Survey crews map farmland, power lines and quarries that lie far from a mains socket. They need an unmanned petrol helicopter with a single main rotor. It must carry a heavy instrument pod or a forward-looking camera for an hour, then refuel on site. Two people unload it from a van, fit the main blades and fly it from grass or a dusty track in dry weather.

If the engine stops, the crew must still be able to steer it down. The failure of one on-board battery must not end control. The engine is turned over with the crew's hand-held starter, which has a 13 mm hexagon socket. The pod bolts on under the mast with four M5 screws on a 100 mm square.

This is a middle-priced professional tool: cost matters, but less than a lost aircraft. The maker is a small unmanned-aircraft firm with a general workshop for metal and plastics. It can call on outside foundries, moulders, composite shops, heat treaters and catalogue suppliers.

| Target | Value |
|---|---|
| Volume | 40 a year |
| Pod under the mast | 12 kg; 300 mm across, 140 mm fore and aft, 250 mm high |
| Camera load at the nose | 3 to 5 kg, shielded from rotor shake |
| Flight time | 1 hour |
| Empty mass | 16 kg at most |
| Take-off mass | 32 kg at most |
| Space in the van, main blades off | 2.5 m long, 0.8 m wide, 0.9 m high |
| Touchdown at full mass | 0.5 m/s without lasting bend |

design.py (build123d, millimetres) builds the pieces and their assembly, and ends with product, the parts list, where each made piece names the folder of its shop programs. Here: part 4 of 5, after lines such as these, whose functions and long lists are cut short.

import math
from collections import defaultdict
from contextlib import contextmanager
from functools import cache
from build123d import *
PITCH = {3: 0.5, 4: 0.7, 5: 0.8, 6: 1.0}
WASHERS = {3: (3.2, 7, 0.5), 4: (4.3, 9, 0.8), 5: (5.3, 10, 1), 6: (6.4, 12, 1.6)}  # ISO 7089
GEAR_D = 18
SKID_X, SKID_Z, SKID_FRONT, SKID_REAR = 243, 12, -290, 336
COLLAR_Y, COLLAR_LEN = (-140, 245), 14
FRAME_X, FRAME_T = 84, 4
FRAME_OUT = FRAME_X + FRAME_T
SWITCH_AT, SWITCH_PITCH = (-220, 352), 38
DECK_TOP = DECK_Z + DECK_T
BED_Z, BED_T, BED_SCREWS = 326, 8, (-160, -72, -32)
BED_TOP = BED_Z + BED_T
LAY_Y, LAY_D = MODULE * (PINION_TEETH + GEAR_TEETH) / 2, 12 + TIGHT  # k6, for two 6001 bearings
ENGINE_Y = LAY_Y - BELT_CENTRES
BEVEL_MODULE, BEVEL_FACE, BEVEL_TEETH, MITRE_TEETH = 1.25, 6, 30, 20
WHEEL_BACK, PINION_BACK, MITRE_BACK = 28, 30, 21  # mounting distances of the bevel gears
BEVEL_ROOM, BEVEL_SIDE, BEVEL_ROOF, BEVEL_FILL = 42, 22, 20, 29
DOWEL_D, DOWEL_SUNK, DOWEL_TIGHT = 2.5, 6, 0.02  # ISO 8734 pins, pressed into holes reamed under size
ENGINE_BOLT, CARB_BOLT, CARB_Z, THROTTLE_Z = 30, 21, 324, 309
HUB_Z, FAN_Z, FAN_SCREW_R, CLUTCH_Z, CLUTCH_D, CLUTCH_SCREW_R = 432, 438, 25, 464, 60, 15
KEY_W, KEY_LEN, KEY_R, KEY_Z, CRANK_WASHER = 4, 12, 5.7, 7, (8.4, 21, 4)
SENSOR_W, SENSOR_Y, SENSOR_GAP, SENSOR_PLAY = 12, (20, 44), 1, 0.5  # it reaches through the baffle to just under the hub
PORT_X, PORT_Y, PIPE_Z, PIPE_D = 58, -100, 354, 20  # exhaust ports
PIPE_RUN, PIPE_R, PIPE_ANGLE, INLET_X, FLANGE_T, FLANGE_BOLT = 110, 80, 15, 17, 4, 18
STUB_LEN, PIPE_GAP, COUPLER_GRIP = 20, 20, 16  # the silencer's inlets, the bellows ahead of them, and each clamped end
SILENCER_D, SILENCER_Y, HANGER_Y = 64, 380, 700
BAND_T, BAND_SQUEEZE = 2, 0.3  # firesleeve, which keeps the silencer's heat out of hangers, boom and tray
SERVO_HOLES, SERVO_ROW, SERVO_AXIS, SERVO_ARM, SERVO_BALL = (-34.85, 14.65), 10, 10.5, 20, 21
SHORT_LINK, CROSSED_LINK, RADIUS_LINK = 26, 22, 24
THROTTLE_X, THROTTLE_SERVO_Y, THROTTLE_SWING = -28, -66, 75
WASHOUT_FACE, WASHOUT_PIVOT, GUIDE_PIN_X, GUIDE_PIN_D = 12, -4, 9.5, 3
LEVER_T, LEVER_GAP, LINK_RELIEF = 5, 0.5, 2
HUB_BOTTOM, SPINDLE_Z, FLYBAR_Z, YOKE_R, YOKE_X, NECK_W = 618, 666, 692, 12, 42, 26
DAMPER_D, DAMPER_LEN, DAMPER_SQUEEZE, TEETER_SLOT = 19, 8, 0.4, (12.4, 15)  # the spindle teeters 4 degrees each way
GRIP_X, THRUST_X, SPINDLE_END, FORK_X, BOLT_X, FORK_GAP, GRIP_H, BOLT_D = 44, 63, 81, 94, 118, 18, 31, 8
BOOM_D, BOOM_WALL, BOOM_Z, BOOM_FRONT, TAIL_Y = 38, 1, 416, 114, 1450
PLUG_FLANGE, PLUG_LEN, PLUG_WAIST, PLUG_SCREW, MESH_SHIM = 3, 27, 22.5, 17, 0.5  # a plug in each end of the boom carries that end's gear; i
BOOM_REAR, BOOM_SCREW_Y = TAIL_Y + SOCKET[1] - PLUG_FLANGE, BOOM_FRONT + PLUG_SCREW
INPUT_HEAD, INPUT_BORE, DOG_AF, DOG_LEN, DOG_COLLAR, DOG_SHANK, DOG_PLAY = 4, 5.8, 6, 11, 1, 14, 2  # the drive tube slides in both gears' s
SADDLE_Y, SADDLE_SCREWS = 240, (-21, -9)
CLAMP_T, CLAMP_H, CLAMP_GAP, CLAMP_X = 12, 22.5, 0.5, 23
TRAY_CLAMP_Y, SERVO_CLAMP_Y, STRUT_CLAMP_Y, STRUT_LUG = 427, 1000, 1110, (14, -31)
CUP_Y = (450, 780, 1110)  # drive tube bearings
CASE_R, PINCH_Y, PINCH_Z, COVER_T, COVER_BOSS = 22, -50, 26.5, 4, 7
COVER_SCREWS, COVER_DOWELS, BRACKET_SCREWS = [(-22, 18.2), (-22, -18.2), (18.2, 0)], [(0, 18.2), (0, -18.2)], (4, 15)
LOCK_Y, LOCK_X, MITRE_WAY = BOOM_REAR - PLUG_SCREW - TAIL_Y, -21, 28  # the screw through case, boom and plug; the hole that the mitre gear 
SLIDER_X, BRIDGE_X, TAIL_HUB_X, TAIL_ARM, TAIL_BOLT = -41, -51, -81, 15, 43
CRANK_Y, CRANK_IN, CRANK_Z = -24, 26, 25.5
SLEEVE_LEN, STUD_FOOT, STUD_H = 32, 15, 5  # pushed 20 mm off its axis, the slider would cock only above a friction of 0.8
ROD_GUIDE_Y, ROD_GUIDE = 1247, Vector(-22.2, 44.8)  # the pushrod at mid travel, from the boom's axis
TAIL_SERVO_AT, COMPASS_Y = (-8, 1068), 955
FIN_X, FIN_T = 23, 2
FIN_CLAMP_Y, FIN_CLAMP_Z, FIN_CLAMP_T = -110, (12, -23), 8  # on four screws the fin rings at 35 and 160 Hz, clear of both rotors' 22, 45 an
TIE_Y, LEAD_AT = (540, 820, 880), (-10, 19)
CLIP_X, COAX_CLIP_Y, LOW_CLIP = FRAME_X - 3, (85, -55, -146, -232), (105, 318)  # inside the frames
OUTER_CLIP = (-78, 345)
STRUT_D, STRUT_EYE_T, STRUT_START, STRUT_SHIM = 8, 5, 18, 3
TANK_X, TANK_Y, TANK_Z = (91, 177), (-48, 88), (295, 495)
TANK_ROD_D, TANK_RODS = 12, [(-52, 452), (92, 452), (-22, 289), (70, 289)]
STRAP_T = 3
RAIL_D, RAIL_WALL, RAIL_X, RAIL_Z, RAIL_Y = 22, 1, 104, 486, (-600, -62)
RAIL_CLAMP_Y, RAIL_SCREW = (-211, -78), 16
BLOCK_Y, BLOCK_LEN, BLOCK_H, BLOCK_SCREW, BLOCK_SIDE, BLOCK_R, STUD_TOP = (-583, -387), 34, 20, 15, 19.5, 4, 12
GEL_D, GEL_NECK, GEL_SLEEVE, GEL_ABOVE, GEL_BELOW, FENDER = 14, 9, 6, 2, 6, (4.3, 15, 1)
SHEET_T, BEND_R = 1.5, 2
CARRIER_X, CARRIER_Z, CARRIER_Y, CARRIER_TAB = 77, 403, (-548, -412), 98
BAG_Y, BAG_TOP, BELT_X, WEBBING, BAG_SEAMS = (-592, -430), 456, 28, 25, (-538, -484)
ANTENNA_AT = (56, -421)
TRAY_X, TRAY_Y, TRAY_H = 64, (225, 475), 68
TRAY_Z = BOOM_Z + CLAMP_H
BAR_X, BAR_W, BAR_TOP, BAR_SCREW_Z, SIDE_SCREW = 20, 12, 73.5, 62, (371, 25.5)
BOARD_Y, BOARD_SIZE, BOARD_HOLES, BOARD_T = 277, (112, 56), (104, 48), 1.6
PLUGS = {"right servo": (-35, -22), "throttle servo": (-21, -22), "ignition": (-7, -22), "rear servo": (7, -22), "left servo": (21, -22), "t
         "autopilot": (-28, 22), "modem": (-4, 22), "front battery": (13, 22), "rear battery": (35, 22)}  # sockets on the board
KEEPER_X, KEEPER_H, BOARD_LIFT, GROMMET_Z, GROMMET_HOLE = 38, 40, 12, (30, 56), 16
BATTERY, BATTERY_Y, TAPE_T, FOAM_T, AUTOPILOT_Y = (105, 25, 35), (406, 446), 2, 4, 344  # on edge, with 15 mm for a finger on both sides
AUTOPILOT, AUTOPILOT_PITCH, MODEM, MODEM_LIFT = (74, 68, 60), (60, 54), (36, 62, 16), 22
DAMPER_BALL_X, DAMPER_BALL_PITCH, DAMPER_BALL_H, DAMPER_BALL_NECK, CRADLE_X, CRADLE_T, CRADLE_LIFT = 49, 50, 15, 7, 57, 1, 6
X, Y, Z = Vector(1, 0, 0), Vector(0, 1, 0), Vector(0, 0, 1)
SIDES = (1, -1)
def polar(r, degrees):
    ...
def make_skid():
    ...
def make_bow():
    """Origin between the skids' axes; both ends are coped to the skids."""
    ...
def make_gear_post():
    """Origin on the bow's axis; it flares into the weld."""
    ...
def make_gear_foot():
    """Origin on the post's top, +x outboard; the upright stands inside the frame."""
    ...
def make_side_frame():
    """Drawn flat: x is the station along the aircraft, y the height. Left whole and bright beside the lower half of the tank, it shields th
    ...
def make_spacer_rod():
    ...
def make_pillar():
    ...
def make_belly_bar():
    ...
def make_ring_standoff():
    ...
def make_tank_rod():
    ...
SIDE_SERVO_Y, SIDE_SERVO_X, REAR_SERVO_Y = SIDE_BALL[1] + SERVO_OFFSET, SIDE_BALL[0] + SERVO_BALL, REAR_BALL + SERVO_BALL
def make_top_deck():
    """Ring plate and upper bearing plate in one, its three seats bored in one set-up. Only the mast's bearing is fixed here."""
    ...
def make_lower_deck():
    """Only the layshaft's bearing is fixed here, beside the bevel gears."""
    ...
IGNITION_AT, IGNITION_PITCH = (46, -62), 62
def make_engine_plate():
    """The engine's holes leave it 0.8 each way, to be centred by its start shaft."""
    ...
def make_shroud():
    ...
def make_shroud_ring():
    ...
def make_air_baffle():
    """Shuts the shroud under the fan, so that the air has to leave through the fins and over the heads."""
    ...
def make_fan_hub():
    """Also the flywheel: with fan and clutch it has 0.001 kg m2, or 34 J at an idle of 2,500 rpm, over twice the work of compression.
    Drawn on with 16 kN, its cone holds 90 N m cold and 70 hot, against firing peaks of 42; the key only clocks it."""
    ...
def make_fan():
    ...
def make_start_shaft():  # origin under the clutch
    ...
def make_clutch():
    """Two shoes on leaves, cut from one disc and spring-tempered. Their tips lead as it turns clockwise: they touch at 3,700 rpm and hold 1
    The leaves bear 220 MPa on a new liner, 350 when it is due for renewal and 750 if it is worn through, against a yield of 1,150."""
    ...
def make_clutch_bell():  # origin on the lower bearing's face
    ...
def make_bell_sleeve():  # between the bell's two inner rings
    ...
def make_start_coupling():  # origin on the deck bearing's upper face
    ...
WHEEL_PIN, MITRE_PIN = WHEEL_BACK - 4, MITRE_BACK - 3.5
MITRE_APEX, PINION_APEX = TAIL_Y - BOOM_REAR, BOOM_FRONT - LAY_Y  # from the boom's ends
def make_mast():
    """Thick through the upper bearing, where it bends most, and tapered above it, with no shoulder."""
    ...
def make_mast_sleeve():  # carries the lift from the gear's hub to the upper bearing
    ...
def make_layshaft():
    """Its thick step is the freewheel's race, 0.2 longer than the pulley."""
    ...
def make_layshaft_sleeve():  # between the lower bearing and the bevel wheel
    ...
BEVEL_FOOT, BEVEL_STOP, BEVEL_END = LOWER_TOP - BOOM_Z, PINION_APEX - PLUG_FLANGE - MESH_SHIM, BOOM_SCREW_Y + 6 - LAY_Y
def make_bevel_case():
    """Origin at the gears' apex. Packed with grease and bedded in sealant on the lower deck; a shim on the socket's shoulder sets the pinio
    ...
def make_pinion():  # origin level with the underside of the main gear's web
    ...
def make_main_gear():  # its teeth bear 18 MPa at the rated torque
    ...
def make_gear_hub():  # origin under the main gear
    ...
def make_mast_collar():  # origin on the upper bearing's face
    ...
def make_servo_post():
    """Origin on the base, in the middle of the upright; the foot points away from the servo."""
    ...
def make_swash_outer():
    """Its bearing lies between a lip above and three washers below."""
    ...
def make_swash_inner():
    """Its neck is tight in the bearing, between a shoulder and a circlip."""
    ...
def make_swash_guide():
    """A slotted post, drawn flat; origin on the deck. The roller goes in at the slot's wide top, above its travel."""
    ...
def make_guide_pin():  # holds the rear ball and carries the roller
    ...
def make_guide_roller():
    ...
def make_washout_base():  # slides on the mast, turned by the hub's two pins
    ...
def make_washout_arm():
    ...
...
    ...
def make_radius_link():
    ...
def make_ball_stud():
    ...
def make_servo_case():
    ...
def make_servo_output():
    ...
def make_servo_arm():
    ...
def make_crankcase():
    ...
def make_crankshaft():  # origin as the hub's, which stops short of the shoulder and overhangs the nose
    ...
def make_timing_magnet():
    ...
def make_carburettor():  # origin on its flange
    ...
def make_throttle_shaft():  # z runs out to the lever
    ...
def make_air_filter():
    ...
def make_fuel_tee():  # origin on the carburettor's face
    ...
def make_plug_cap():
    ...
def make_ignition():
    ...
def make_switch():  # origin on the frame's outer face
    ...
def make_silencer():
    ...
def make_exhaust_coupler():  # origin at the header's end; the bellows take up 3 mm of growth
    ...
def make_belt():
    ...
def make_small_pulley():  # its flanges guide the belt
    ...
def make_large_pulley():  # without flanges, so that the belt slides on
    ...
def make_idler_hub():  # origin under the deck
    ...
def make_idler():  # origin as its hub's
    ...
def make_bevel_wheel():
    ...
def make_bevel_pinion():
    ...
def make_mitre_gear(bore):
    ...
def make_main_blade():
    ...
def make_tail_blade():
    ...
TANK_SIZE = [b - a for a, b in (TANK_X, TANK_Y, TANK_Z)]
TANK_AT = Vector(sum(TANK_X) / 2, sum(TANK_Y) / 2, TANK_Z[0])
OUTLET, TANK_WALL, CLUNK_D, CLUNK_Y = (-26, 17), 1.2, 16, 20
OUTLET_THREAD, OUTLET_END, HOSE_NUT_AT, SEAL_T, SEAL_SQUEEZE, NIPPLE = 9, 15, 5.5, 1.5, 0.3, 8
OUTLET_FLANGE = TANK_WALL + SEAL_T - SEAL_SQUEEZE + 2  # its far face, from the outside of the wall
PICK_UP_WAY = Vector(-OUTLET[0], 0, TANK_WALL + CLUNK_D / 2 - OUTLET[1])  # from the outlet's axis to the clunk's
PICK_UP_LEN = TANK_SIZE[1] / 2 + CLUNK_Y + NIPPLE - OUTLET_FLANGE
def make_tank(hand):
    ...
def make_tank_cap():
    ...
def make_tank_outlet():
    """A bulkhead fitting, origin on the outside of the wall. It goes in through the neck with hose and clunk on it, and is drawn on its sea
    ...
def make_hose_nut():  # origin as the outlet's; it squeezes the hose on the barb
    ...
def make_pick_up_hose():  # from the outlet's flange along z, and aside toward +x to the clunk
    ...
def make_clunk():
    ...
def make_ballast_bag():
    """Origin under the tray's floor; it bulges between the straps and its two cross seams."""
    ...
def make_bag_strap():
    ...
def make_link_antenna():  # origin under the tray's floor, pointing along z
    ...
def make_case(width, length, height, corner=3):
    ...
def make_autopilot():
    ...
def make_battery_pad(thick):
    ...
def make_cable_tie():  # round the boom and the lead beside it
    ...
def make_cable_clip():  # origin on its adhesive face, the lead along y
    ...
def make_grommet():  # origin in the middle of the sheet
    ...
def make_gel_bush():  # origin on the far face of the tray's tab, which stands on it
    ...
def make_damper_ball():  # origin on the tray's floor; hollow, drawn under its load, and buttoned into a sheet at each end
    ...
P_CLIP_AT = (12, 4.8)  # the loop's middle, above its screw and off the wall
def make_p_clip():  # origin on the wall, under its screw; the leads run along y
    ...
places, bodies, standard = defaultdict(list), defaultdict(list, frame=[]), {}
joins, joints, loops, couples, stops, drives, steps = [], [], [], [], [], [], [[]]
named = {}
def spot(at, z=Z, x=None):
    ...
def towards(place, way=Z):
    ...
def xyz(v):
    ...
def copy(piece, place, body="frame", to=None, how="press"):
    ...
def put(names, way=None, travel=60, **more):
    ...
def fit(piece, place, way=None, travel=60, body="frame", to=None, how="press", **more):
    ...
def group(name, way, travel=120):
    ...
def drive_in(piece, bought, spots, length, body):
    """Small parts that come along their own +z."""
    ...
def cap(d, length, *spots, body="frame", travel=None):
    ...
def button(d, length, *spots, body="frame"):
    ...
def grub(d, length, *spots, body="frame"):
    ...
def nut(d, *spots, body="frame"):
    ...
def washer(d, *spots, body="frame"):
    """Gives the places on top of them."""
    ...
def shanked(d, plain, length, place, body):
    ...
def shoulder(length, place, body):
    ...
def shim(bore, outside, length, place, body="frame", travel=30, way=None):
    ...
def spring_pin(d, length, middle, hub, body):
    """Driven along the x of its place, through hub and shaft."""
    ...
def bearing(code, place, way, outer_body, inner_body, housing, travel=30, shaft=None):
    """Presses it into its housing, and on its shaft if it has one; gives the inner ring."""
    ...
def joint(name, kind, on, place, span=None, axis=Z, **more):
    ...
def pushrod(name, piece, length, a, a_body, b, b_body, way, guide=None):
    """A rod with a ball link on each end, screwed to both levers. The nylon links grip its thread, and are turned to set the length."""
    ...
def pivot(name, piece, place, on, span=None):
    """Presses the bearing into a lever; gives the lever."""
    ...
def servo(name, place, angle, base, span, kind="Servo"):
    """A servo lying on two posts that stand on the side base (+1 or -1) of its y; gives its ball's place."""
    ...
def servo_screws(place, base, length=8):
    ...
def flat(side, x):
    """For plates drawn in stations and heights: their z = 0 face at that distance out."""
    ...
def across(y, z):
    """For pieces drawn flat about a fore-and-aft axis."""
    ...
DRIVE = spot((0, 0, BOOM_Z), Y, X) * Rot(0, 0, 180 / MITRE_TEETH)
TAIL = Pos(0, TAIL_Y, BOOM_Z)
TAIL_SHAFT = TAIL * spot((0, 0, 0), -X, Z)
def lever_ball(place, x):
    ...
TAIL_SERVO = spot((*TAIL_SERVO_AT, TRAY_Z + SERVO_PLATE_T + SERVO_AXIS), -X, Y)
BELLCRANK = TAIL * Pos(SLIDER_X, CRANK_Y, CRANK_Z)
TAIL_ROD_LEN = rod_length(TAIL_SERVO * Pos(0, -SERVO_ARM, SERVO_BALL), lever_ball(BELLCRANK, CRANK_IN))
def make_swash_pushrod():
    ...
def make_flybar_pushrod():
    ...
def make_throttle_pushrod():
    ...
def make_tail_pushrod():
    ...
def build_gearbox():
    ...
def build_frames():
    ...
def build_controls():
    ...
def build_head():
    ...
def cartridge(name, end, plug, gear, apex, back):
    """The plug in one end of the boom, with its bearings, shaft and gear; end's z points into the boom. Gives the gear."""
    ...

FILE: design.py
def build_tail():
    at = lambda y: DRIVE * Pos(0, 0, y)
    ends = at(BOOM_FRONT), at(BOOM_REAR) * Rot(180, 0, 0)
    case = fit("Tail case", TAIL)
    bearing("688", TAIL_SHAFT * Pos(0, 0, -20), -X, "frame", "tail shaft", case, 50)
    for y, z in COVER_DOWELS:
        fit("Dowel 2.5x10", TAIL * spot((DOWEL_SUNK - CASE_R, y, z), -X), -X, 10, to=case)
    grub(4, 6, TAIL * spot((CASE_R, -MITRE_PIN, 0), X))
    shim(30, 37, MESH_SHIM, at(BOOM_REAR + PLUG_FLANGE), travel=40, way=-Y)
    mitre = cartridge("rear cartridge", ends[1], spot((0, BOOM_REAR, BOOM_Z), -Y, -X), "Mitre gear 10", MITRE_APEX, MITRE_BACK)
    front = spot((0, BOOM_FRONT, BOOM_Z), Y, Z)
    with group("boom", -Y, 50):
        boom = fit("Boom", front, to=case, how="clamp")
        fit("Fin clamp", across(TAIL_Y + FIN_CLAMP_Y, BOOM_Z), Y, 90, to=boom, how="clamp")
    cap(5, 12, TAIL * spot((LOCK_X, LOCK_Y, 0), -X))
    with group("drive tube", -Y, BOOM_LEN):
        drive = fit("Drive tube", at(BOOM_FRONT + DRIVE_INSET), body="drive tube")
        for y in CUP_Y[::-1]:
            with group(f"cup {y}", -Y, y):
                cup = fit("Bearing cup", at(y))
                joins.append([bearing("6800", at(y), -Y, "frame", "drive tube", cup), drive, "glue"])  # retaining compound
                fit("Cup O-ring", at(y + 5), to=cup, in_place="opened")
        for end in ends:
            dog = end * Pos(0, 0, DRIVE_INSET) * Rot(180, 0, 0)
            spring_pin(2, 10, dog * Pos(0, 0, -DOG_SHANK / 2), fit("Drive dog", dog, towards(dog), 20, "drive tube", drive, "glue"), "drive tube")
    pinion = cartridge("front cartridge", ends[0], front, "Bevel pinion", PINION_APEX, PINION_BACK)
    with group("tail shaft", -X, 50):
        fit("Tail shaft", TAIL_SHAFT, body="tail shaft")
        wheel = fit("Mitre gear 8", TAIL_SHAFT, -X, 85, "tail shaft")
        spring_pin(3, 18, TAIL_SHAFT * Pos(0, 0, MITRE_PIN), wheel, "tail shaft")
        shim(8, 10, 1, TAIL_SHAFT * Pos(0, 0, MITRE_BACK), "tail shaft", 70)
    with group("tail cover", -X, 70):
        cover = fit("Tail cover", TAIL * flat(-1, CASE_R))
        bearing("688", TAIL_SHAFT * Pos(0, 0, CASE_R), X, "frame", "tail shaft", cover, shaft="Tail shaft-1")
    button(3, 10, *[TAIL * spot((-CASE_R - COVER_T, y, z), -X) for y, z in COVER_SCREWS])
    slider = TAIL * spot((SLIDER_X, 0, 0), -X, -Y)
    with group("pitch slider", -X, 60):
        ring = fit("Pitch ring", slider, body="pitch ring")
        race = bearing("6801", slider * Pos(0, 0, -2), X, "pitch ring", "tail pitch", ring)
        sleeve = fit("Pitch sleeve", slider, X, 35, "tail pitch", race)
        shim(12, 14.5, 3, slider * Pos(0, 0, 3), "tail pitch")  # keeps the turning bridge off the standing ring
        fit("Pitch bridge", slider * Pos(0, 0, SLIDER_X - BRIDGE_X), -X, 30, "tail pitch", sleeve)
        fit("Ball stud", TAIL * Pos(SLIDER_X, 0, STUD_FOOT), Z, 8, "pitch ring")
    grips = [TAIL * spot((TAIL_HUB_X, 0, 0), X, Y) * Rot(0, 0, 180 * k) for k in (0, 1)]
    with group("tail rotor", -X, 25):
        hub = fit("Tail hub", TAIL * spot((TAIL_HUB_X, 0, 0), Y, X), body="tail shaft")
        for k, grip in enumerate(grips):
            name, out = f"tail grip {k + 1}", towards(grip, X)
            on = lambda x: grip * spot((x, 0, 0), X)
            with group(name, out, 25):
                body = fit("Tail grip", grip, body=name)
                bearing("686", on(TAIL_GRIP_X), -out, name, "tail shaft", body, 10)
            put([copy("Tail thrust race", on(TAIL_THRUST_X), name), copy("Tail thrust washer", on(TAIL_THRUST_X + 3.3), "tail shaft")], out, 35)
            shim(6, 8, 0.5, on(TAIL_STUB - 5.5), "tail shaft", 30)
            bearing("686", on(TAIL_STUB - 5), out, name, "tail shaft", body, 30)
            cap(4, 8, *washer(4, on(TAIL_STUB), body="tail shaft"), body="tail shaft")
            fit("Tail blade", grip * Pos(TAIL_BOLT, 0, 0) * Rot(180, 0, 0), out, 25, name)  # the top blade runs aft, the pitch arm trails
            shanked(4, 2 * TAIL_HALF, 25, grip * Pos(TAIL_BOLT, 0, TAIL_HALF), name)
            nut(4, *washer(4, grip * spot((TAIL_BOLT, 0, -TAIL_HALF), -Z), body=name), body=name)
            joint(name, "hinge", "tail shaft", grip, [-15, 25], axis=X)
    spring_pin(3, 14, TAIL_SHAFT * Pos(0, 0, -TAIL_HUB_X), hub, "tail shaft")
    for k, grip in enumerate(grips):
        name, reach = f"pitch link {k + 1}", BRIDGE_X - TAIL_HUB_X
        fit("Pitch link", grip * spot((6, TAIL_ARM, reach / 2), X, Z), towards(grip, Y), 15, name)
        near, far = grip * spot((TAIL_GRIP_X, TAIL_ARM, reach), X), grip * spot((TAIL_GRIP_X - 6, TAIL_ARM, 0), -X)
        shoulder(6, near, "tail pitch")
        shoulder(6, far, f"tail grip {k + 1}")
        joint(name, "hinge", "tail pitch", near * Pos(0, 0, -3))
        loops.append({"between": [name, f"tail grip {k + 1}"], "at": xyz((far * Pos(0, 0, -3)).position), "axis": xyz(towards(far))})
    fit("Crank bracket", TAIL * Pos(0, CRANK_Y, CASE_R), Z, 10)
    button(3, 6, *[TAIL * Pos(x, CRANK_Y, CRANK_Z - LEVER_GAP) for x in BRACKET_SCREWS])
    with group("bellcrank", Z, 15):
        crank = pivot("bellcrank", "Bellcrank", BELLCRANK, "frame")
        bearing("623", BELLCRANK * Pos(0, 0, LEVER_T), Z, "bellcrank", "frame", crank, 10)
    cap(3, 14, BELLCRANK * Pos(0, 0, CRANK_HUB))
    pinch = [(PINCH_Y, side * PINCH_Z) for side in SIDES]
    for y, z in pinch:
        fit("Fin spacer", TAIL * spot((8, y, z), X), X, 20)
    fit("Fin", TAIL * flat(1, FIN_X), X, 10)
    *rear, upper, lower = washer(3, *[TAIL * spot((FIN_X + FIN_T, y, z), X) for y, z in pinch + [(FIN_CLAMP_Y, z) for z in FIN_CLAMP_Z]])
    button(3, 8, upper)
    cap(3, 35, lower)
    cap(3, 40, *rear)
    nut(3, *[TAIL * spot((-8, y, z), -X) for y, z in pinch])
    joint("drive tube", "hinge", "frame", at(BOOM_FRONT))
    joint("tail shaft", "hinge", "frame", TAIL_SHAFT)
    joint("tail pitch", "slide", "tail shaft", slider, [-6.4, 4])
    joint("pitch ring", "hinge", "tail pitch", slider)
    loops.append({"between": ["bellcrank", "pitch ring"], "type": "slot", "at": xyz((TAIL * Pos(SLIDER_X, 0, STUD_FOOT + STUD_H)).position), "axis": [0, 1, 0], "along": [0, 0, 1]})
    couples.append({"follows": "drive tube", "drive": "layshaft", "ratio": -BEVEL_TEETH / MITRE_TEETH, "between": [pinion, named["bevel wheel"]]})
    couples.append({"follows": "tail shaft", "drive": "drive tube", "ratio": 1, "between": [wheel, mitre]})
    return boom


def build_exhaust():
    couplers = []
    for side in SIDES:
        place = Pos(side * PORT_X, PORT_Y, PIPE_Z) * Rot(0, 0 if side > 0 else 180, 0)
        with group("left header" if side > 0 else "right header", [Y * 5, Vector(-side * 3, 420, 0)]):
            pipe = fit("Header", place)
            fit("Header flange", place * spot((0, 0, 0), Y, X), -Y, 10, to=pipe, how="weld")  # TIG
        inner, outer = (place * spot((s * FLANGE_BOLT, FLANGE_T, 0), Y) for s in (-1, 1))
        cap(5, 12, outer)  # the flange is bedded in exhaust sealant
        fit("Screw M5x12", inner, [Y * 25, X * -side * (PORT_X - FLANGE_BOLT), Z * -130])
        couplers.append(fit("Exhaust coupler", spot((side * INLET_X, PIPE_END, PIPE_Z), Y, X), Y, 20, to=pipe, how="clamp"))
    with group("silencer", [Y * 20, Z * -80]):
        silencer = fit("Silencer", spot((0, SILENCER_Y, PIPE_Z), Y, X))
        for y in (HANGER_Y, TRAY_CLAMP_Y):
            travel = y - SILENCER_Y + STUB_LEN + CLAMP_T
            band = fit("Heat band", spot((0, y - CLAMP_T / 2, PIPE_Z), Y), -Y, travel, to=silencer)
            fit("Silencer hanger", across(y, BOOM_Z), -Y, travel, to=band, how="clamp")
            cap(3, 20, spot((7, y, BOOM_Z - HANGER_PINCH), X))
            nut(3, spot((-7, y, BOOM_Z - HANGER_PINCH), -X))
    joins.extend([coupler, silencer, "clamp"] for coupler in couplers)


def build_boom():
    shim(30, 37, MESH_SHIM, spot((0, LAY_Y + BEVEL_STOP, BOOM_Z), Y), travel=40)
    with group("tail boom", Y, 200):
        boom = build_tail()
    cap(5, 12, Pos(0, BOOM_SCREW_Y, BOOM_Z + BEVEL_SIDE))
    build_exhaust()
    top = lambda y, lift: [Pos(side * CLAMP_X, y, TRAY_Z + lift) for side in SIDES]
    upper = lambda y: fit("Boom clamp", across(y, BOOM_Z), Z, 25, to=boom, how="clamp")
    under = lambda y: [spot((side * CLAMP_X, y, BOOM_Z - CLAMP_H), -Z) for side in SIDES]
    for y in (SADDLE_Y, TRAY_CLAMP_Y):
        upper(y)
    floor = TRAY_Z + SHEET_T
    with group("avionics tray", Z, 30):
        tray = fit("Avionics tray", Pos(0, 0, TRAY_Z))
        for x, y in TRAY_HOLES:
            if abs(x) != CLAMP_X:
                fit("Keeper standoff" if y == TRAY_CLAMP_Y else "Board standoff", Pos(x, y, floor), Z, 10)
                button(3, 6, spot((x, y, TRAY_Z), -Z))
        for y, z in zip((TRAY_Y[0] + SHEET_T / 2, TRAY_Y[1] - SHEET_T / 2), GROMMET_Z):
            fit("Grommet", spot((0, y, TRAY_Z + z), Y), -Y, 10)
        for x, y in DAMPER_BALLS:
            fit("Damper ball", Pos(x, AUTOPILOT_Y + y, floor), Z, 10)
    cap(3, 30, *top(SADDLE_Y, SHEET_T), *top(TRAY_CLAMP_Y, SHEET_T))
    fit("Power board", Pos(0, BOARD_Y, floor + BOARD_LIFT), Z, 70)
    button(3, 6, *[Pos(x, y, floor + BOARD_LIFT + BOARD_T) for x, y in TRAY_HOLES[6:]])
    with group("autopilot", Z, 70):
        fit("Autopilot cradle", Pos(0, AUTOPILOT_Y, floor))
        fit("Autopilot", Pos(0, AUTOPILOT_Y, floor + CRADLE_LIFT + CRADLE_T), Z, 15)
        button(3, 6, *[spot((x, AUTOPILOT_Y + y, floor + CRADLE_LIFT), -Z) for x, y in AUTOPILOT_SCREWS])
    fit("Radio modem", spot((SHEET_T - TRAY_X, AUTOPILOT_Y, floor + MODEM_LIFT + MODEM[0] / 2), X, Z), [X * 3, Z * 60], to=tray, how="glue")  # on foam tape
    wall = spot((TRAY_X - SHEET_T, SIDE_SCREW[0], TRAY_Z + SIDE_SCREW[1]), -X, Z)
    fit("P-clip", wall, Z, 60)
    button(3, 10, wall * spot((0, 0, -SHEET_T), -Z))
    fit("Lock nut M3", wall * Pos(0, 0, 2), [X * -9, Z * 60])
    for y in BATTERY_Y:
        tape = fit("Battery tape", Pos(0, y, floor), Z, 70, to=tray, how="glue")
        fit("Battery", Pos(0, y, floor + TAPE_T), Z, 70, to=tape, how="glue")  # hooks on loops
    with group("battery keeper", Z, 50):
        keeper = fit("Battery keeper", Pos(0, TRAY_CLAMP_Y, floor + KEEPER_H))
        for y in BATTERY_Y:
            fit("Battery foam", Pos(0, y, floor + KEEPER_H - FOAM_T), -Z, 10, to=keeper, how="glue")
    button(3, 6, *[Pos(side * KEEPER_X, TRAY_CLAMP_Y, floor + KEEPER_H + SHEET_T) for side in SIDES])
    standard["Clinch nut M3"] = {"bought": "CLINCH M3"}
    with group("tray bar", Z, 30):
        bar = fit("Tray bar", Pos(0, 0, TRAY_Z))
        for y, inward in zip(BAR_ENDS, (Y, -Y)):
            fit("Clinch nut M3", spot(Vector(BAR_X, y, TRAY_Z + BAR_SCREW_Z) + inward * SHEET_T, inward), inward, 6, to=bar)
    button(3, 6, *[spot((BAR_X, y, TRAY_Z + BAR_SCREW_Z), out) for y, out in zip(TRAY_Y, (-Y, Y))])
    for y in (HANGER_Y, SERVO_CLAMP_Y, STRUT_CLAMP_Y):
        upper(y)
    mount = fit("Antenna block", Pos(0, HANGER_Y, TRAY_Z), Z, 20)
    for place in top(HANGER_Y, 0):
        shim(3.2, 5, 3, place, travel=10)
        fit("Washer M3", place * Pos(0, 0, 3), Z, 10)
    cap(3, 35, *top(HANGER_Y, 3.5))
    fit("Satellite antenna", Pos(0, HANGER_Y + GPS_Y - 18, TRAY_Z + GPS_H), Z, 10, to=mount, how="glue")  # on foam tape
    fit("Boom clamp", across(SERVO_CLAMP_Y, BOOM_Z) * Rot(0, 0, 180), [-Z, Y * 60, Z * -40], to=boom, how="clamp")
    fit("Strut clamp", across(STRUT_CLAMP_Y, BOOM_Z), -Z, 25)
    plate = fit("Servo plate", Pos(0, 0, TRAY_Z), Z, 10)
    cap(3, 55, *top(SERVO_CLAMP_Y, SERVO_PLATE_T))
    nut(3, *under(SERVO_CLAMP_Y))
    cap(3, 35, *top(STRUT_CLAMP_Y, SERVO_PLATE_T))
    fit("Compass", Pos(0, COMPASS_Y, TRAY_Z + SERVO_PLATE_T), Z, 10, to=plate, how="glue")  # on foam tape
    with group("tail servo", Z, 30):
        ball = servo("tail servo", TAIL_SERVO, -90, 1, [-20.5, 13], "Tail servo")
    servo_screws(TAIL_SERVO, 1, 6)
    guide = across(ROD_GUIDE_Y, BOOM_Z) * Rot(0, 0, ROD_GUIDE.get_angle(Y))
    pushrod("tail rod", "Tail pushrod", TAIL_ROD_LEN, ball, "tail servo", lever_ball(BELLCRANK, CRANK_IN), "bellcrank", Vector(-1, 0, 1), guide)
    joins.append([named["rod guide"], boom, "glue"])
    for place in [across(y, BOOM_Z) for y in TIE_Y] + [guide * Rot(0, 0, -Vector(LEAD_AT).get_angle(Y))]:
        fit("Cable tie", place, to=boom, how="tie", in_place="tied")
    for side in SIDES:
        a, b = (Vector(side * p.X, p.Y, p.Z) for p in (STRUT_FROM, STRUT_TO))
        line, run, out = (b - a).normalized(), Vector(0, b.Y - a.Y, b.Z - a.Z), side * X
        shim(4.3, 9, STRUT_SHIM, spot((side * FRAME_OUT, a.Y, a.Z), out))
        with group("left strut" if side > 0 else "right strut", out, 30):
            strut = fit("Strut", spot((a + b - line * STRUT_LEN) / 2, line))
            fit("Strut end", spot(a, out, run), -line, 25, to=strut, how="glue")
            fit("Strut end", spot(b, -out, -run), line, 25, to=strut, how="glue")
        button(4, 20, spot(a + out * STRUT_EYE_T / 2, out))
        button(4, 12, spot(b + out * STRUT_EYE_T / 2, out))


def build_loads():
    for side in SIDES:
        out, place = side * X, Pos(side * TANK_AT.X, TANK_AT.Y, TANK_AT.Z)
        with group("left tank" if side > 0 else "right tank", out, 100):
            tank = fit("Left tank" if side > 0 else "Right tank", place)
            port, aside = place * spot((side * OUTLET[0], -TANK_SIZE[1] / 2, OUTLET[1]), -Y), Vector(side * PICK_UP_WAY.X, 0, PICK_UP_WAY.Z)
            with group("left outlet" if side > 0 else "right outlet", [Y * TANK_SIZE[1] / 2, X * aside.X, Z * 230]):
                outlet = fit("Tank outlet", port)
                fit("Tank seal", port * Pos(0, 0, SEAL_SQUEEZE / 2 - TANK_WALL - SEAL_T), -Y, 20)
            drive_in("Tank nut", {"bought": "ISO4035 M6x0.75"}, washer(6, port), 14, "frame")
            fit("Hose nut", port, -Y, 15)
            clunk = fit("Clunk", place * spot((0, CLUNK_Y, TANK_WALL + CLUNK_D / 2), Y), [Y * -35, Z * 230], to=tank, how="rests")
            start = spot(port.position + Y * OUTLET_FLANGE, Y, aside)
            hose = fit("Pick-up hose", start, to=outlet, in_place="threaded")
            joins.append([hose, clunk, "press"])
            for x, z in ((0, 1), (aside.length, PICK_UP_LEN - 3)):
                fit("Hose tie", start * Pos(x, 0, z), to=hose, how="tie", in_place="tied")
            fit("Tank cap", place * Pos(0, 0, TANK_SIZE[2] + 2), Z, 30)
        for strap in ("Upper strap", "Lower strap"):
            fit(strap, flat(1, TANK_X[1]) if side > 0 else flat(-1, TANK_X[1] + STRAP_T), out, 10)
        button(4, 12, *[spot((side * (TANK_X[1] + STRAP_T), y, z), out) for y, z in TANK_RODS])
        rail = fit("Payload rail", spot((side * RAIL_X, RAIL_Y[0], RAIL_Z), Y), -Y, 180)
        joins.extend([named["rail clamp", side, y], rail, "clamp"] for y in RAIL_CLAMP_Y)
        for y in BLOCK_Y:
            fit("Payload cap", Pos(side * RAIL_X, 0, 0) * across(y, RAIL_Z), Z, 20, to=rail, how="clamp")
            for stud, x in (("Stud M4x45", RAIL_X + BLOCK_SCREW), ("Stud M4x50", RAIL_X - BLOCK_SCREW)):
                fit(stud, Pos(side * x, y, RAIL_Z + STUD_TOP), -Z, 40)
            fit("Payload block", Pos(side * RAIL_X, 0, 0) * across(y, RAIL_Z), -Z, 40, to=rail, how="clamp")
            nut(4, spot((side * (RAIL_X + BLOCK_SCREW), y, RAIL_Z - BLOCK_H), -Z))
    floor = Pos(0, 0, CARRIER_Z)
    hangers = [spot((side * (RAIL_X - BLOCK_SCREW), y, RAIL_Z - BLOCK_H - FENDER[2]), -Z) for side in SIDES for y in BLOCK_Y]
    for hanger in hangers:
        fit("Fender washer", hanger * Pos(0, 0, -FENDER[2]), -Z, 25)
        shim(4.2, GEL_SLEEVE, GEL_LEN, hanger)  # the nut is tight on this sleeve, and leaves the gel free
        fit("Gel ring", hanger, -Z, 25)
    fit("Payload tray", floor, -Z, 30)
    for hanger in hangers:
        fit("Gel bush", hanger * Pos(0, 0, GEL_ABOVE), -Z, 25)
        fit("Fender washer", hanger * Pos(0, 0, GEL_LEN), -Z, 15)
        nut(4, hanger * Pos(0, 0, GEL_LEN + FENDER[2]))
    fit("Link antenna", floor * spot((*ANTENNA_AT, 0), -Z), -Z, 15)
    drive_in("Antenna nut", {"bought": "ISO4035 M6x0.75"}, [floor * Pos(*ANTENNA_AT, SHEET_T)], 6, "frame")
    bag = fit("Ballast bag", floor, Z, 110)
    for side in SIDES:
        fit("Bag strap", floor * Pos(side * BELT_X, 0, 0), to=bag, how="tie", in_place="tied")  # closed on its own hooks
    return [fit("Main blade", spot((x, -760, FORK_GAP / 2 - 0.05), Z, Y), Z, 20) for x in (600, 690)]  # taken off for transport


def copies(piece, part):
    return [place * part for place in places[piece]]


def made(piece, material, finish, **more):
    return {piece: {"folder": piece.lower().replace(" ", "_"), "material": material, "finish": finish, **more}}


def unit(piece, name, material, finish, grams, **more):
    return {piece: {"bought": name, "material": material, "finish": finish, "grams": grams, **more}}

def thread(d, start, way, length, male=False, pitch=None):
    return {"male": male, "d": d, "pitch": pitch or PITCH[d], "from": xyz(start), "to": xyz(Vector(start) + Vector(way) * length)}


def flight(seconds, turn, throttle=0, teeter=0, collective=0, nick=0, roll=0, pedal=0):
    return {"seconds": seconds, "steady": True,
            "move": {"rotor": turn, "throttle servo": -throttle, "seesaw": teeter, "tail servo": pedal, "left servo": collective - nick / 2 + roll,
                     "right servo": -collective + nick / 2 + roll, "rear servo": -collective - nick}}


def cable(d, finish, *points):
    """Through points on the frame, each (x, y, z) or ((x, y, z), direction); a bare point takes its direction from its neighbours."""
    p = [Vector(q[0] if len(q) == 2 else q) for q in points]
    ways = [Vector(q[1]) if len(q) == 2 else (p[k + 1] - p[k]).normalized() + (p[k] - p[k - 1]).normalized() for k, q in enumerate(points)]
    return {"d": d, "finish": finish, "through": [["frame", xyz(q), xyz(w.normalized())] for q, w in zip(p, ways)]}


def plug(name):
    x, y = PLUGS[name]
    return (x, BOARD_Y + y, TRAY_Z + SHEET_T + BOARD_LIFT + BOARD_T + 7), Z


def grommet(end, degrees, way, off=3.6):
    """A lead's straight run through the front (0) or rear (1) grommet, off its centre at that angle."""
    x, z = polar(off, degrees)
    return [((x, TRAY_Y[end] + way * y, TRAY_Z + GROMMET_Z[end] + z), Y * way) for y in (-5, 5)]


def wiring():
    black, servo_z, floor = "black rubber", DECK_TOP + SERVO_AXIS, TRAY_Z + SHEET_T
    pack_top, modem_x, outer_x = floor + TAPE_T + BATTERY[2], SHEET_T - TRAY_X + MODEM[2] / 2, FRAME_OUT + FRAME_X - CLIP_X
    def forward(name, degrees):
        (x, y, z), _ = plug(name)
        return [plug(name), (0.75 * x, y - 6, z + 15), *grommet(0, degrees, -1)]
    def clipped(side, y, z):
        return [((side * CLIP_X, y + run, z), -Y) for run in (5, -5)]
    def p_clip(up):
        return [((TRAY_X - SHEET_T - P_CLIP_AT[1], SIDE_SCREW[0] + run, TRAY_Z + SIDE_SCREW[1] + P_CLIP_AT[0] + up), Y) for run in (-5, 5)]
    def along_boom(x, z, *stations):
        return [((x, y, BOOM_Z + z), Y) for y in stations]
    runs = [cable(2, black, *forward("rear servo", 90), (14, 170, 492), (24, 128, 538), ((28, REAR_SERVO_Y + 26.7, servo_z), -Y)),
            cable(2, black, *forward("throttle servo", 210), (-36, 186, 448), (-66, 166, 392), *clipped(-1, *LOW_CLIP), (-75, 30, 315.5), ((-70, THROTTLE_SERVO_Y + 30.3, BED_Z - SERVO_AXIS), -Y)),
            cable(2.5, black, *forward("ignition", 270), (30, 188, 448), (66, 166, 392), *clipped(1, *LOW_CLIP), (66, 30, 315), ((58, IGNITION_AT[1] + 25, 315), -Y)),
            cable(2.5, black, ((modem_x, AUTOPILOT_Y - MODEM[1] / 2, 490), -Y), (-44, 280, 490), (-10, 254, 486), (2, 242, 474), *grommet(0, 330, -1), (56, 170, 476),
                  *[point for y in COAX_CLIP_Y for point in clipped(1, y, RAIL_Z)], (85, -276, 476), (92, -340, 470), (62, -384, 428), ((ANTENNA_AT[0], ANTENNA_AT[1] + 3, CARRIER_Z + 5.2), -Y)),
            cable(2.5, black, plug("ignition"), (-3, 249, 473), *grommet(0, 0, -1, 0), (40, 180, 462), (72, 120, 442), (80, 24, 422), (88, -12, 415), ((FRAME_OUT + 1.5, -25, 398), -Z),
                  (FRAME_OUT + 1.5, -29, 372), (FRAME_OUT + 1.5, -48, 351), *[((outer_x, OUTER_CLIP[0] + run, OUTER_CLIP[1]), -Y) for run in (5, -5)], (outer_x + 1, -116, 336),
                  (outer_x + 1, -160, 326), (outer_x + 1, -180, 333), (86, -190, 347), ((77, SWITCH_AT[0] + 6, SWITCH_AT[1]), -Y)),
            cable(2.5, black, ((IGNITION_AT[0] + 20, -56, 314), X), (75, -56, 300), (75, -100, 296), (76, -170, 312), (77, -208, 322), ((77, SWITCH_AT[0], SWITCH_AT[1] - 11), Z)),
            cable(2.5, black, ((0, ENGINE_Y + SENSOR_Y[1], BED_TOP + 74), Y), (2, -88, 392), (8, -80, 350), (12, -70, 322), ((IGNITION_AT[0] - 20, -62, 312), X)),
            cable(3, black, plug("autopilot"), (-27, 290, 484), (-14, 276, 496), (-2, 288, 496), ((0, AUTOPILOT_Y - AUTOPILOT[1] / 2, 492), Y)),  # a loose loop, which passes no shake
            cable(2, black, plug("modem"), (-16, 294, 476), (-42, 292, 474), ((modem_x, AUTOPILOT_Y - MODEM[1] / 2, 472), Y)),
            cable(2, black, ((-30, AUTOPILOT_Y + AUTOPILOT[1] / 2, 494), Y), (-42, 392, 493), ((modem_x, AUTOPILOT_Y + MODEM[1] / 2, 492), -Y)),
            cable(3.5, "#a02018 rubber", plug("front battery"), (24, 298, 484), (48, 308, 487), *p_clip(1.8), (55, 390, 489), (51, 401, 493), ((49, BATTERY_Y[0] + 4, pack_top), -Z)),
            cable(3.5, "#a02018 rubber", plug("rear battery"), (43, 302, 476), (55, 322, 477), *p_clip(-1.8), (58, 404, 482), (55, 430, 495), ((49, BATTERY_Y[1], pack_top), -Z)),
            cable(2, black, plug("tail servo"), (38, 267, 486), (46, 320, 500), (45, 384, 500), (14, 432, 491), *grommet(1, 270, 1), (-5, 505, 456), *along_boom(*LEAD_AT, TIE_Y[0], 640),
                  (-31, HANGER_Y, 432), *along_boom(*LEAD_AT, 790, TIE_Y[-1]), (-24, 935, 440), (-20, 990, 452), (4, 1015, 452), ((12, TAIL_SERVO_AT[1] - 30.3, 452), Y)),
            cable(2, black, ((-10, AUTOPILOT_Y + 34, 490), Y), *grommet(1, 30, 1), (6, 520, 452), (7, 600, 437), (8, 660, 446), (8, 672, 488), ((6, HANGER_Y + GPS_Y - 53, TRAY_Z + GPS_H + 4), Y)),
            cable(2, black, ((-20, AUTOPILOT_Y + 34, 490), Y), *grommet(1, 150, 1), (0, 520, 448), (1, 600, 437), (24, 660, 432), (32, HANGER_Y, 432), (22, 780, 430), (8, 890, 440),
                  ((4, COMPASS_Y - 25, TRAY_Z + SERVO_PLATE_T + 8), Y))]
    for s, name, degrees, inlet in ((1, "left servo", 30, 58), (-1, "right servo", 150, 34)):
        elbow = places["Plug cap"][s < 0] * spot((16, 0, 14), X)
        runs += [cable(2, black, *forward(name, degrees), (s * 40, 170, 496), (s * 66, 124, 538), ((s * 72, SIDE_SERVO_Y + 30.3, servo_z), -Y)),
                 cable(4, black, (elbow.position, towards(elbow)), (s * 74, -204, 382), (s * 62, -208, 350), (s * 58, -186, 317), *([(-50, -128, 314), (0, -114, 314)] if s < 0 else []),
                       ((inlet, IGNITION_AT[1] - 25, 312), Y)),
                 cable(6, "#c8c4a0 rubber", ((s * (TANK_AT.X + OUTLET[0]), TANK_Y[0] - OUTLET_END, TANK_Z[0] + OUTLET[1]), -Y), (s * 104, -92, 310), (s * 86, -117, 304), (s * 66, -134, 288),
                       (s * 54, -176, 296), ((s * 16, ENGINE_Y - 52, THROTTLE_Z), -s * X))]
    return runs


if __name__ == "__main__":
    build_gearbox()
    build_frames()
    build_controls()
    build_head()
    build_boom()
    blades = build_loads()
    assembly = Compound(children=[
        *copies("Lower deck", make_lower_deck()),  # Lower deck
        *copies("Layshaft", make_layshaft()),  # Layshaft
        *copies("Pinion", make_pinion()),  # Pinion
        *copies("Bevel wheel", make_bevel_wheel()),  # Bevel wheel
        *copies("Layshaft sleeve", make_layshaft_sleeve()),  # Layshaft sleeve
        *copies("Bevel case", make_bevel_case()),  # Bevel case
        *copies("Mast", make_mast()),  # Mast
        *copies("Gear hub", make_gear_hub()),  # Gear hub
        *copies("Main gear", make_main_gear()),  # Main gear
        *copies("Mast sleeve", make_mast_sleeve()),  # Mast sleeve
        *copies("Large pulley", make_large_pulley()),  # Large pulley
        *copies("Freewheel", make_freewheel()),  # Freewheel
        *copies("Pillar", make_pillar()),  # Pillar
        *copies("Engine plate", make_engine_plate()),  # Engine plate
        *copies("Engine crankcase", make_crankcase()),  # Engine crankcase
        *copies("Engine crankshaft", make_crankshaft()),  # Engine crankshaft
        *copies("Carburettor", make_carburettor()),  # Carburettor
        *copies("Throttle shaft", make_throttle_shaft()),  # Throttle shaft
        *copies("Servo case", make_servo_case()),  # Servo case
        *copies("Servo output", make_servo_output()),  # Servo output
        *copies("Servo post", make_servo_post()),  # Servo post
        *copies("Servo arm", make_servo_arm()),  # Servo arm
        *copies("Throttle pushrod", make_throttle_pushrod()),  # Throttle pushrod
        *copies("Ball link", make_ball_link()),  # Ball link
        *copies("Link ball", make_link_ball()),  # Link ball
        *copies("Fuel filter", make_fuel_tee()),  # Fuel filter
        *copies("Air filter", make_air_filter()),  # Air filter
        *copies("Ignition unit", make_ignition()),  # Ignition unit
        *copies("Plug cap", make_plug_cap()),  # Plug cap
        *copies("Air baffle", make_air_baffle()),  # Air baffle
        *copies("Parallel key", make_key()),  # Parallel key
        *copies("Fan hub", make_fan_hub()),  # Fan hub
        *copies("Timing magnet", make_timing_magnet()),  # Timing magnet
        *copies("Crank washer", make_ring(*CRANK_WASHER)),  # Crank washer
        *copies("Crank screw", make_cap_screw(8, 20)),  # Crank screw
        *copies("Fan", make_fan()),  # Fan
        *copies("Start shaft", make_start_shaft()),  # Start shaft
        *copies("Clutch", make_clutch()),  # Clutch
        *copies("Clutch bell", make_clutch_bell()),  # Clutch bell
        *copies("Clutch liner", make_ring(CLUTCH_D, 61.95, 12)),  # Clutch liner
        *copies("Bell sleeve", make_bell_sleeve()),  # Bell sleeve
        *copies("Small pulley", make_small_pulley()),  # Small pulley
        *copies("Shroud", make_shroud()),  # Shroud
        *copies("Shroud ring", make_shroud_ring()),  # Shroud ring
        *copies("Ring standoff", make_ring_standoff()),  # Ring standoff
        *copies("Belt", make_belt()),  # Belt
        *copies("Top deck", make_top_deck()),  # Top deck
        *copies("Idler hub", make_idler_hub()),  # Idler hub
        *copies("Idler", make_idler()),  # Idler
        *copies("Start coupling", make_start_coupling()),  # Start coupling
        *copies("Mast collar", make_mast_collar()),  # Mast collar
        *copies("Side frame", make_side_frame()),  # Side frame
        *copies("Tank rod", make_tank_rod()),  # Tank rod
        *copies("Tank pad", make_tank_pad()),  # Tank pad
        *copies("Cable clip", make_cable_clip()),  # Cable clip
        *copies("Rail clamp", make_rail_clamp()),  # Rail clamp
        *copies("Spacer rod", make_spacer_rod()),  # Spacer rod
        *copies("Boom saddle", make_boom_saddle()),  # Boom saddle
        *copies("Belly bar", make_belly_bar()),  # Belly bar
        *copies("Ignition switch", make_switch()),  # Ignition switch
        *copies("Skid", make_skid()),  # Skid
        *copies("Bow", make_bow()),  # Bow
        *copies("Gear post", make_gear_post()),  # Gear post
        *copies("Gear foot", make_gear_foot()),  # Gear foot
        *copies("Skid collar", make_ring(GEAR_D - 0.5, 2 * SKID_Z, COLLAR_LEN)),  # Skid collar
        *copies("Short link", make_short_link(SHORT_LINK, 0)),  # Short link
        *copies("Swash outer ring", make_swash_outer()),  # Swash outer ring
        *copies("Swash inner ring", make_swash_inner()),  # Swash inner ring
        *copies("Swash race", make_swash_race()),  # Swash race
        *copies("Swash ball", make_swash_ball()),  # Swash ball
        *copies("Washout base", make_washout_base()),  # Washout base
        *copies("Washout arm", make_washout_arm()),  # Washout arm
        *copies("Radius link", make_radius_link()),  # Radius link
        *copies("Rotor hub", make_rotor_hub()),  # Rotor hub
        *copies("Washout pin", rod(GUIDE_PIN_D, 36)),  # Washout pin
        *copies("Damper", make_ring(10, DAMPER_D, DAMPER_LEN)),  # Damper
        *copies("Spindle", make_spindle()),  # Spindle
        *copies("Blade grip", make_blade_grip()),  # Blade grip
        *copies("Thrust race", make_ring(10.2, 21.9, 3.95)),  # Thrust race
        *copies("Thrust washer", make_ring(10, 21.8, 2)),  # Thrust washer
        *copies("Backing ring", make_backing_ring()),  # Backing ring
        *copies("Retaining washer", make_retaining_washer()),  # Retaining washer
        *copies("Blade bolt", make_blade_bolt()),  # Blade bolt
        *copies("Seesaw", make_seesaw()),  # Seesaw
        *copies("Flybar", make_flybar()),  # Flybar
        *copies("Flybar arm", make_flybar_arm()),  # Flybar arm
        *copies("Flybar weight", make_flybar_weight()),  # Flybar weight
        *copies("Paddle", make_paddle()),  # Paddle
        *copies("Mixing arm", make_mixing_arm()),  # Mixing arm
        *copies("Crossed link", make_short_link(CROSSED_LINK, 90)),  # Crossed link
        *copies("Swash pushrod", make_swash_pushrod()),  # Swash pushrod
        *copies("Flybar pushrod", make_flybar_pushrod()),  # Flybar pushrod
        *copies("Swash guide", make_swash_guide()),  # Swash guide
        *copies("Guide roller", make_guide_roller()),  # Guide roller
        *copies("Guide pin", make_guide_pin()),  # Guide pin
        *copies("Tail case", make_tail_case()),  # Tail case
        *copies("Drive tube", make_drive_tube()),  # Drive tube
        *copies("Drive dog", make_drive_dog()),  # Drive dog
        *copies("Input shaft", make_input_shaft()),  # Input shaft
        *copies("Bearing cup", make_bearing_cup()),  # Bearing cup
        *copies("Cup O-ring", make_o_ring(32, 2.5)),  # Cup O-ring
        *copies("Mitre gear 10", make_mitre_gear(10)),  # Mitre gear 10
        *copies("Boom", make_boom()),  # Boom
        *copies("Boom plug", make_boom_plug()),  # Boom plug
        *copies("Bevel pinion", make_bevel_pinion()),  # Bevel pinion
        *copies("Tail shaft", make_tail_shaft()),  # Tail shaft
        *copies("Mitre gear 8", make_mitre_gear(8)),  # Mitre gear 8
        *copies("Tail cover", make_tail_cover()),  # Tail cover
        *copies("Pitch ring", make_pitch_ring()),  # Pitch ring
        *copies("Pitch sleeve", make_pitch_sleeve()),  # Pitch sleeve
        *copies("Pitch bridge", make_pitch_bridge()),  # Pitch bridge
        *copies("Ball stud", make_ball_stud()),  # Ball stud
        *copies("Tail hub", make_tail_hub()),  # Tail hub
        *copies("Tail grip", make_tail_grip()),  # Tail grip
        *copies("Tail thrust race", make_ring(6.2, 12, 3.25)),  # Tail thrust race
        *copies("Tail thrust washer", make_ring(6, 11.8, 1.2)),  # Tail thrust washer
        *copies("Tail blade", make_tail_blade()),  # Tail blade
        *copies("Pitch link", make_pitch_link()),  # Pitch link
        *copies("Crank bracket", make_crank_bracket()),  # Crank bracket
        *copies("Bellcrank", make_bellcrank()),  # Bellcrank
        *copies("Fin spacer", make_ring(3.2, 7, FIN_X - 8)),  # Fin spacer
        *copies("Fin", make_fin()),  # Fin
        *copies("Fin clamp", make_fin_clamp()),  # Fin clamp
        *copies("Boom clamp", make_boom_clamp()),  # Boom clamp
        *copies("Avionics tray", make_avionics_tray()),  # Avionics tray
        *copies("Keeper standoff", make_standoff(KEEPER_H)),  # Keeper standoff
        *copies("Board standoff", make_standoff(BOARD_LIFT)),  # Board standoff
        *copies("Grommet", make_grommet()),  # Grommet
        *copies("Power board", make_power_board()),  # Power board
        *copies("Autopilot", make_autopilot()),  # Autopilot
        *copies("Autopilot cradle", make_autopilot_cradle()),  # Autopilot cradle
        *copies("Damper ball", make_damper_ball()),  # Damper ball
        *copies("Tray bar", make_tray_bar()),  # Tray bar
        *copies("P-clip", make_p_clip()),  # P-clip
        *copies("Radio modem", make_case(*MODEM)),  # Radio modem
        *copies("Battery", make_case(*BATTERY)),  # Battery
        *copies("Battery keeper", make_battery_keeper()),  # Battery keeper
        *copies("Battery tape", make_battery_pad(TAPE_T)),  # Battery tape
        *copies("Battery foam", make_battery_pad(FOAM_T)),  # Battery foam
        *copies("Header", make_header()),  # Header
        *copies("Header flange", make_header_flange()),  # Header flange
        *copies("Exhaust coupler", make_exhaust_coupler()),  # Exhaust coupler
        *copies("Silencer", make_silencer()),  # Silencer
        *copies("Heat band", make_ring(SILENCER_D, SILENCER_D + 2 * BAND_T, CLAMP_T)),  # Heat band
        *copies("Silencer hanger", make_silencer_hanger()),  # Silencer hanger
        *copies("Antenna block", make_antenna_block()),  # Antenna block
        *copies("Satellite antenna", make_case(42, 70, 9, 9)),  # Satellite antenna
        *copies("Strut clamp", make_strut_clamp()),  # Strut clamp
        *copies("Servo plate", make_servo_plate()),  # Servo plate
        *copies("Compass", make_case(34, 50, 18)),  # Compass
        *copies("Tail servo case", make_servo_case()),  # Tail servo case
        *copies("Tail servo output", make_servo_output()),  # Tail servo output
        *copies("Tail pushrod", make_tail_pushrod()),  # Tail pushrod
        *copies("Rod guide", make_rod_guide()),  # Rod guide
        *copies("Cable tie", make_cable_tie()),  # Cable tie
        *copies("Strut", make_strut()),  # Strut
        *copies("Strut end", make_strut_end()),  # Strut end
        *copies("Left tank", make_tank(1)),  # Left tank
        *copies("Tank cap", make_tank_cap()),  # Tank cap
        *copies("Tank outlet", make_tank_outlet()),  # Tank outlet
        *copies("Tank seal", make_ring(6, 11, SEAL_T)),  # Tank seal
        *copies("Tank nut", make_thin_nut()),  # Tank nut
        *copies("Hose nut", make_hose_nut()),  # Hose nut
        *copies("Pick-up hose", make_pick_up_hose()),  # Pick-up hose
        *copies("Hose tie", make_ring(5.7, 7, 2)),  # Hose tie
        *copies("Clunk", make_clunk()),  # Clunk
        *copies("Upper strap", make_upper_strap()),  # Upper strap
        *copies("Lower strap", make_lower_strap()),  # Lower strap
        *copies("Payload rail", make_payload_rail()),  # Payload rail
        *copies("Payload block", make_payload_block()),  # Payload block
        *copies("Payload cap", make_payload_cap()),  # Payload cap
        *copies("Stud M4x45", make_stud(45)),  # Stud M4x45
        *copies("Stud M4x50", make_stud(50)),  # Stud M4x50
        *copies("Fender washer", make_ring(*FENDER)),  # Fender washer
        *copies("Gel ring", make_ring(GEL_SLEEVE, GEL_D, GEL_ABOVE)),  # Gel ring
        *copies("Gel bush", make_gel_bush()),  # Gel bush
        *copies("Right tank", make_tank(-1)),  # Right tank
        *copies("Payload tray", make_payload_tray()),  # Payload tray
        *copies("Link antenna", make_link_antenna()),  # Link antenna
        *copies("Ballast bag", make_ballast_bag()),  # Ballast bag
        *copies("Bag strap", make_bag_strap()),  # Bag strap
        *copies("Main blade", make_main_blade()),  # Main blade
        *copies("Antenna nut", make_thin_nut()),  # Antenna nut
        *copies("Bearing 6000 inner", make_inner_ring("6000")),  # Bearing 6000 inner
        *copies("Bearing 6000 outer", make_outer_ring("6000")),  # Bearing 6000 outer
        *copies("Bearing 6001 inner", make_inner_ring("6001")),  # Bearing 6001 inner
        *copies("Bearing 6001 outer", make_outer_ring("6001")),  # Bearing 6001 outer
        *copies("Bearing 623 inner", make_inner_ring("623")),  # Bearing 623 inner
        *copies("Bearing 623 outer", make_outer_ring("623")),  # Bearing 623 outer
        *copies("Bearing 6800 inner", make_inner_ring("6800")),  # Bearing 6800 inner
        *copies("Bearing 6800 outer", make_outer_ring("6800")),  # Bearing 6800 outer
        *copies("Bearing 6801 inner", make_inner_ring("6801")),  # Bearing 6801 inner
        *copies("Bearing 6801 outer", make_outer_ring("6801")),  # Bearing 6801 outer
        *copies("Bearing 6805 inner", make_inner_ring("6805")),  # Bearing 6805 inner
        *copies("Bearing 6805 outer", make_outer_ring("6805")),  # Bearing 6805 outer
        *copies("Bearing 684 inner", make_inner_ring("684")),  # Bearing 684 inner
        *copies("Bearing 684 outer", make_outer_ring("684")),  # Bearing 684 outer
        *copies("Bearing 686 inner", make_inner_ring("686")),  # Bearing 686 inner
        *copies("Bearing 686 outer", make_outer_ring("686")),  # Bearing 686 outer
        *copies("Bearing 688 inner", make_inner_ring("688")),  # Bearing 688 inner
        *copies("Bearing 688 outer", make_outer_ring("688")),  # Bearing 688 outer
        *copies("Bearing 6900 inner", make_inner_ring("6900")),  # Bearing 6900 inner
        *copies("Bearing 6900 outer", make_outer_ring("6900")),  # Bearing 6900 outer
        *copies("Bearing 6902 inner", make_inner_ring("6902")),  # Bearing 6902 inner
        *copies("Bearing 6902 outer", make_outer_ring("6902")),  # Bearing 6902 outer
        *copies("Button screw M3x10", make_button_screw(3, 10)),  # Button screw M3x10
        *copies("Button screw M3x12", make_button_screw(3, 12)),  # Button screw M3x12
        *copies("Button screw M3x6", make_button_screw(3, 6)),  # Button screw M3x6
        *copies("Button screw M3x8", make_button_screw(3, 8)),  # Button screw M3x8
        *copies("Button screw M4x10", make_button_screw(4, 10)),  # Button screw M4x10
        *copies("Button screw M4x12", make_button_screw(4, 12)),  # Button screw M4x12
        *copies("Button screw M4x14", make_button_screw(4, 14)),  # Button screw M4x14
        *copies("Button screw M4x16", make_button_screw(4, 16)),  # Button screw M4x16
        *copies("Button screw M4x20", make_button_screw(4, 20)),  # Button screw M4x20
        *copies("Button screw M4x8", make_button_screw(4, 8)),  # Button screw M4x8
        *copies("Circlip 12", make_circlip(12)),  # Circlip 12
        *copies("Circlip 25", make_circlip(25)),  # Circlip 25
        *copies("Clinch nut M3", make_clinch_nut()),  # Clinch nut M3
        *copies("Dowel 2.5x10", rod(DOWEL_D, 10)),  # Dowel 2.5x10
        *copies("Lock nut M3", make_lock_nut(3)),  # Lock nut M3
        *copies("Lock nut M4", make_lock_nut(4)),  # Lock nut M4
        *copies("Lock nut M5", make_lock_nut(5)),  # Lock nut M5
        *copies("Lock nut M6", make_lock_nut(6)),  # Lock nut M6
        *copies("Pivot screw 4x10", make_shoulder_screw(10)),  # Pivot screw 4x10
        *copies("Pivot screw 4x6", make_shoulder_screw(6)),  # Pivot screw 4x6
        *copies("Screw M3x10", make_cap_screw(3, 10)),  # Screw M3x10
        *copies("Screw M3x14", make_cap_screw(3, 14)),  # Screw M3x14
        *copies("Screw M3x20", make_cap_screw(3, 20)),  # Screw M3x20
        *copies("Screw M3x30", make_cap_screw(3, 30)),  # Screw M3x30
        *copies("Screw M3x35", make_cap_screw(3, 35)),  # Screw M3x35
        *copies("Screw M3x40", make_cap_screw(3, 40)),  # Screw M3x40
        *copies("Screw M3x5", make_cap_screw(3, 5)),  # Screw M3x5
        *copies("Screw M3x55", make_cap_screw(3, 55)),  # Screw M3x55
        *copies("Screw M3x6", make_cap_screw(3, 6)),  # Screw M3x6
        *copies("Screw M3x8", make_cap_screw(3, 8)),  # Screw M3x8
        *copies("Screw M4x12", make_cap_screw(4, 12)),  # Screw M4x12
        *copies("Screw M4x16", make_cap_screw(4, 16)),  # Screw M4x16
        *copies("Screw M4x20", make_cap_screw(4, 20)),  # Screw M4x20
        *copies("Screw M4x25", make_cap_screw(4, 25)),  # Screw M4x25
        *copies("Screw M4x40", make_cap_screw(4, 40)),  # Screw M4x40
        *copies("Screw M4x8", make_cap_screw(4, 8)),  # Screw M4x8
        *copies("Screw M5x12", make_cap_screw(5, 12)),  # Screw M5x12
        *copies("Screw M5x14", make_cap_screw(5, 14)),  # Screw M5x14
        *copies("Screw M5x16", make_cap_screw(5, 16)),  # Screw M5x16
        *copies("Screw M6x16", make_cap_screw(6, 16)),  # Screw M6x16
        *copies("Screw M6x25", make_cap_screw(6, 25)),  # Screw M6x25
        *copies("Set screw M3x5", make_set_screw(3, 5)),  # Set screw M3x5
        *copies("Set screw M4x6", make_set_screw(4, 6)),  # Set screw M4x6
        *copies("Set screw M4x8", make_set_screw(4, 8)),  # Set screw M4x8
        *copies("Shanked screw M4x25", make_shanked_screw(4, 2 * TAIL_HALF, 25)),  # Shanked screw M4x25
        *copies("Shanked screw M5x35", make_shanked_screw(5, NECK_W, 35)),  # Shanked screw M5x35
        *copies("Shim 10x12.5x2", make_ring(10, 12.5, 2)),  # Shim 10x12.5x2
        *copies("Shim 10x12.5x6", make_ring(10, 12.5, 6)),  # Shim 10x12.5x6
        *copies("Shim 10x12.5x9", make_ring(10, 12.5, 9)),  # Shim 10x12.5x9
        *copies("Shim 10x13.5x1", make_ring(10, 13.5, 1)),  # Shim 10x13.5x1
        *copies("Shim 10x13.5x2", make_ring(10, 13.5, 2)),  # Shim 10x13.5x2
        *copies("Shim 12x14.5x1", make_ring(12, 14.5, 1)),  # Shim 12x14.5x1
        *copies("Shim 12x14.5x3", make_ring(12, 14.5, 3)),  # Shim 12x14.5x3
        *copies("Shim 13x24x1", make_ring(13, 24, 1)),  # Shim 13x24x1
        *copies("Shim 30x37x0.5", make_ring(30, 37, MESH_SHIM)),  # Shim 30x37x0.5
        *copies("Shim 3.2x5x3", make_ring(3.2, 5, 3)),  # Shim 3.2x5x3
        *copies("Shim 3x5x1.5", make_ring(3, 5, 1.5)),  # Shim 3x5x1.5
        *copies("Shim 4.2x6x4", make_ring(4.2, 6, 4)),  # Shim 4.2x6x4
        *copies("Shim 4.2x6x9.5", make_ring(4.2, GEL_SLEEVE, GEL_LEN)),  # Shim 4.2x6x9.5
        *copies("Shim 4.3x9x3", make_ring(4.3, 9, 3)),  # Shim 4.3x9x3
        *copies("Shim 4x5.5x1", make_ring(4, 5.5, 1)),  # Shim 4x5.5x1
        *copies("Shim 6x8x0.5", make_ring(6, 8, 0.5)),  # Shim 6x8x0.5
        *copies("Shim 8x10x1", make_ring(8, 10, 1)),  # Shim 8x10x1
        *copies("Spring pin 2x8", make_spring_pin(2, 8)),  # Spring pin 2x8
        *copies("Spring pin 2x10", make_spring_pin(2, 10)),  # Spring pin 2x10
        *copies("Spring pin 3x14", make_spring_pin(3, 14)),  # Spring pin 3x14
        *copies("Spring pin 3x18", make_spring_pin(3, 18)),  # Spring pin 3x18
        *copies("Spring pin 4x22", make_spring_pin(4, 22)),  # Spring pin 4x22
        *copies("Spring pin 5x28", make_spring_pin(5, 28)),  # Spring pin 5x28
        *copies("Washer M3", make_ring(*WASHERS[3])),  # Washer M3
        *copies("Washer M4", make_ring(*WASHERS[4])),  # Washer M4
        *copies("Washer M5", make_ring(*WASHERS[5])),  # Washer M5
        *copies("Washer M6", make_ring(*WASHERS[6])),  # Washer M6
    ])

    AL, HARD, SHEET, BLACK, BRIGHT = "aluminium 6061-T6", "aluminium 7075-T6", "aluminium 5052-H32", "#1b1b1d anodised aluminium", "aluminium"
    ENGINE, CARB = "air-cooled two-stroke boxer twin petrol engine 80 cc, 4.9 kW at 8500 rpm, clockwise, 1:10 taper nose tapped M8 left-hand", "diaphragm carburettor, 18 mm bore, with return spring"
    SERVO, LINK = "hobby servo standard 65 g, digital, 7.4 V, 3.2 N m", "ball link set M3, 7 mm hollow ball"
    SWASH, THRUST, BOTTLE = "spherical plain bearing GE12, 12 x 22 x 10", "needle thrust bearing with both washers, 10 x 22 x 6, 26 kN static", "wide-mouth HDPE fuel bottle 2 l with vented cap"
    TAIL_UNIT, TAIL_THRUST = "hobby servo standard 65 g, digital, 7.4 V, 2 N m, 60 degrees in 0.08 s", "thrust ball bearing F6-12M, 6 x 12 x 4.5, 2.2 kN static"
    IDLER = "smooth belt idler 40 x 19 on two ball bearings, hub tapped M6"
    pieces = dict(standard)
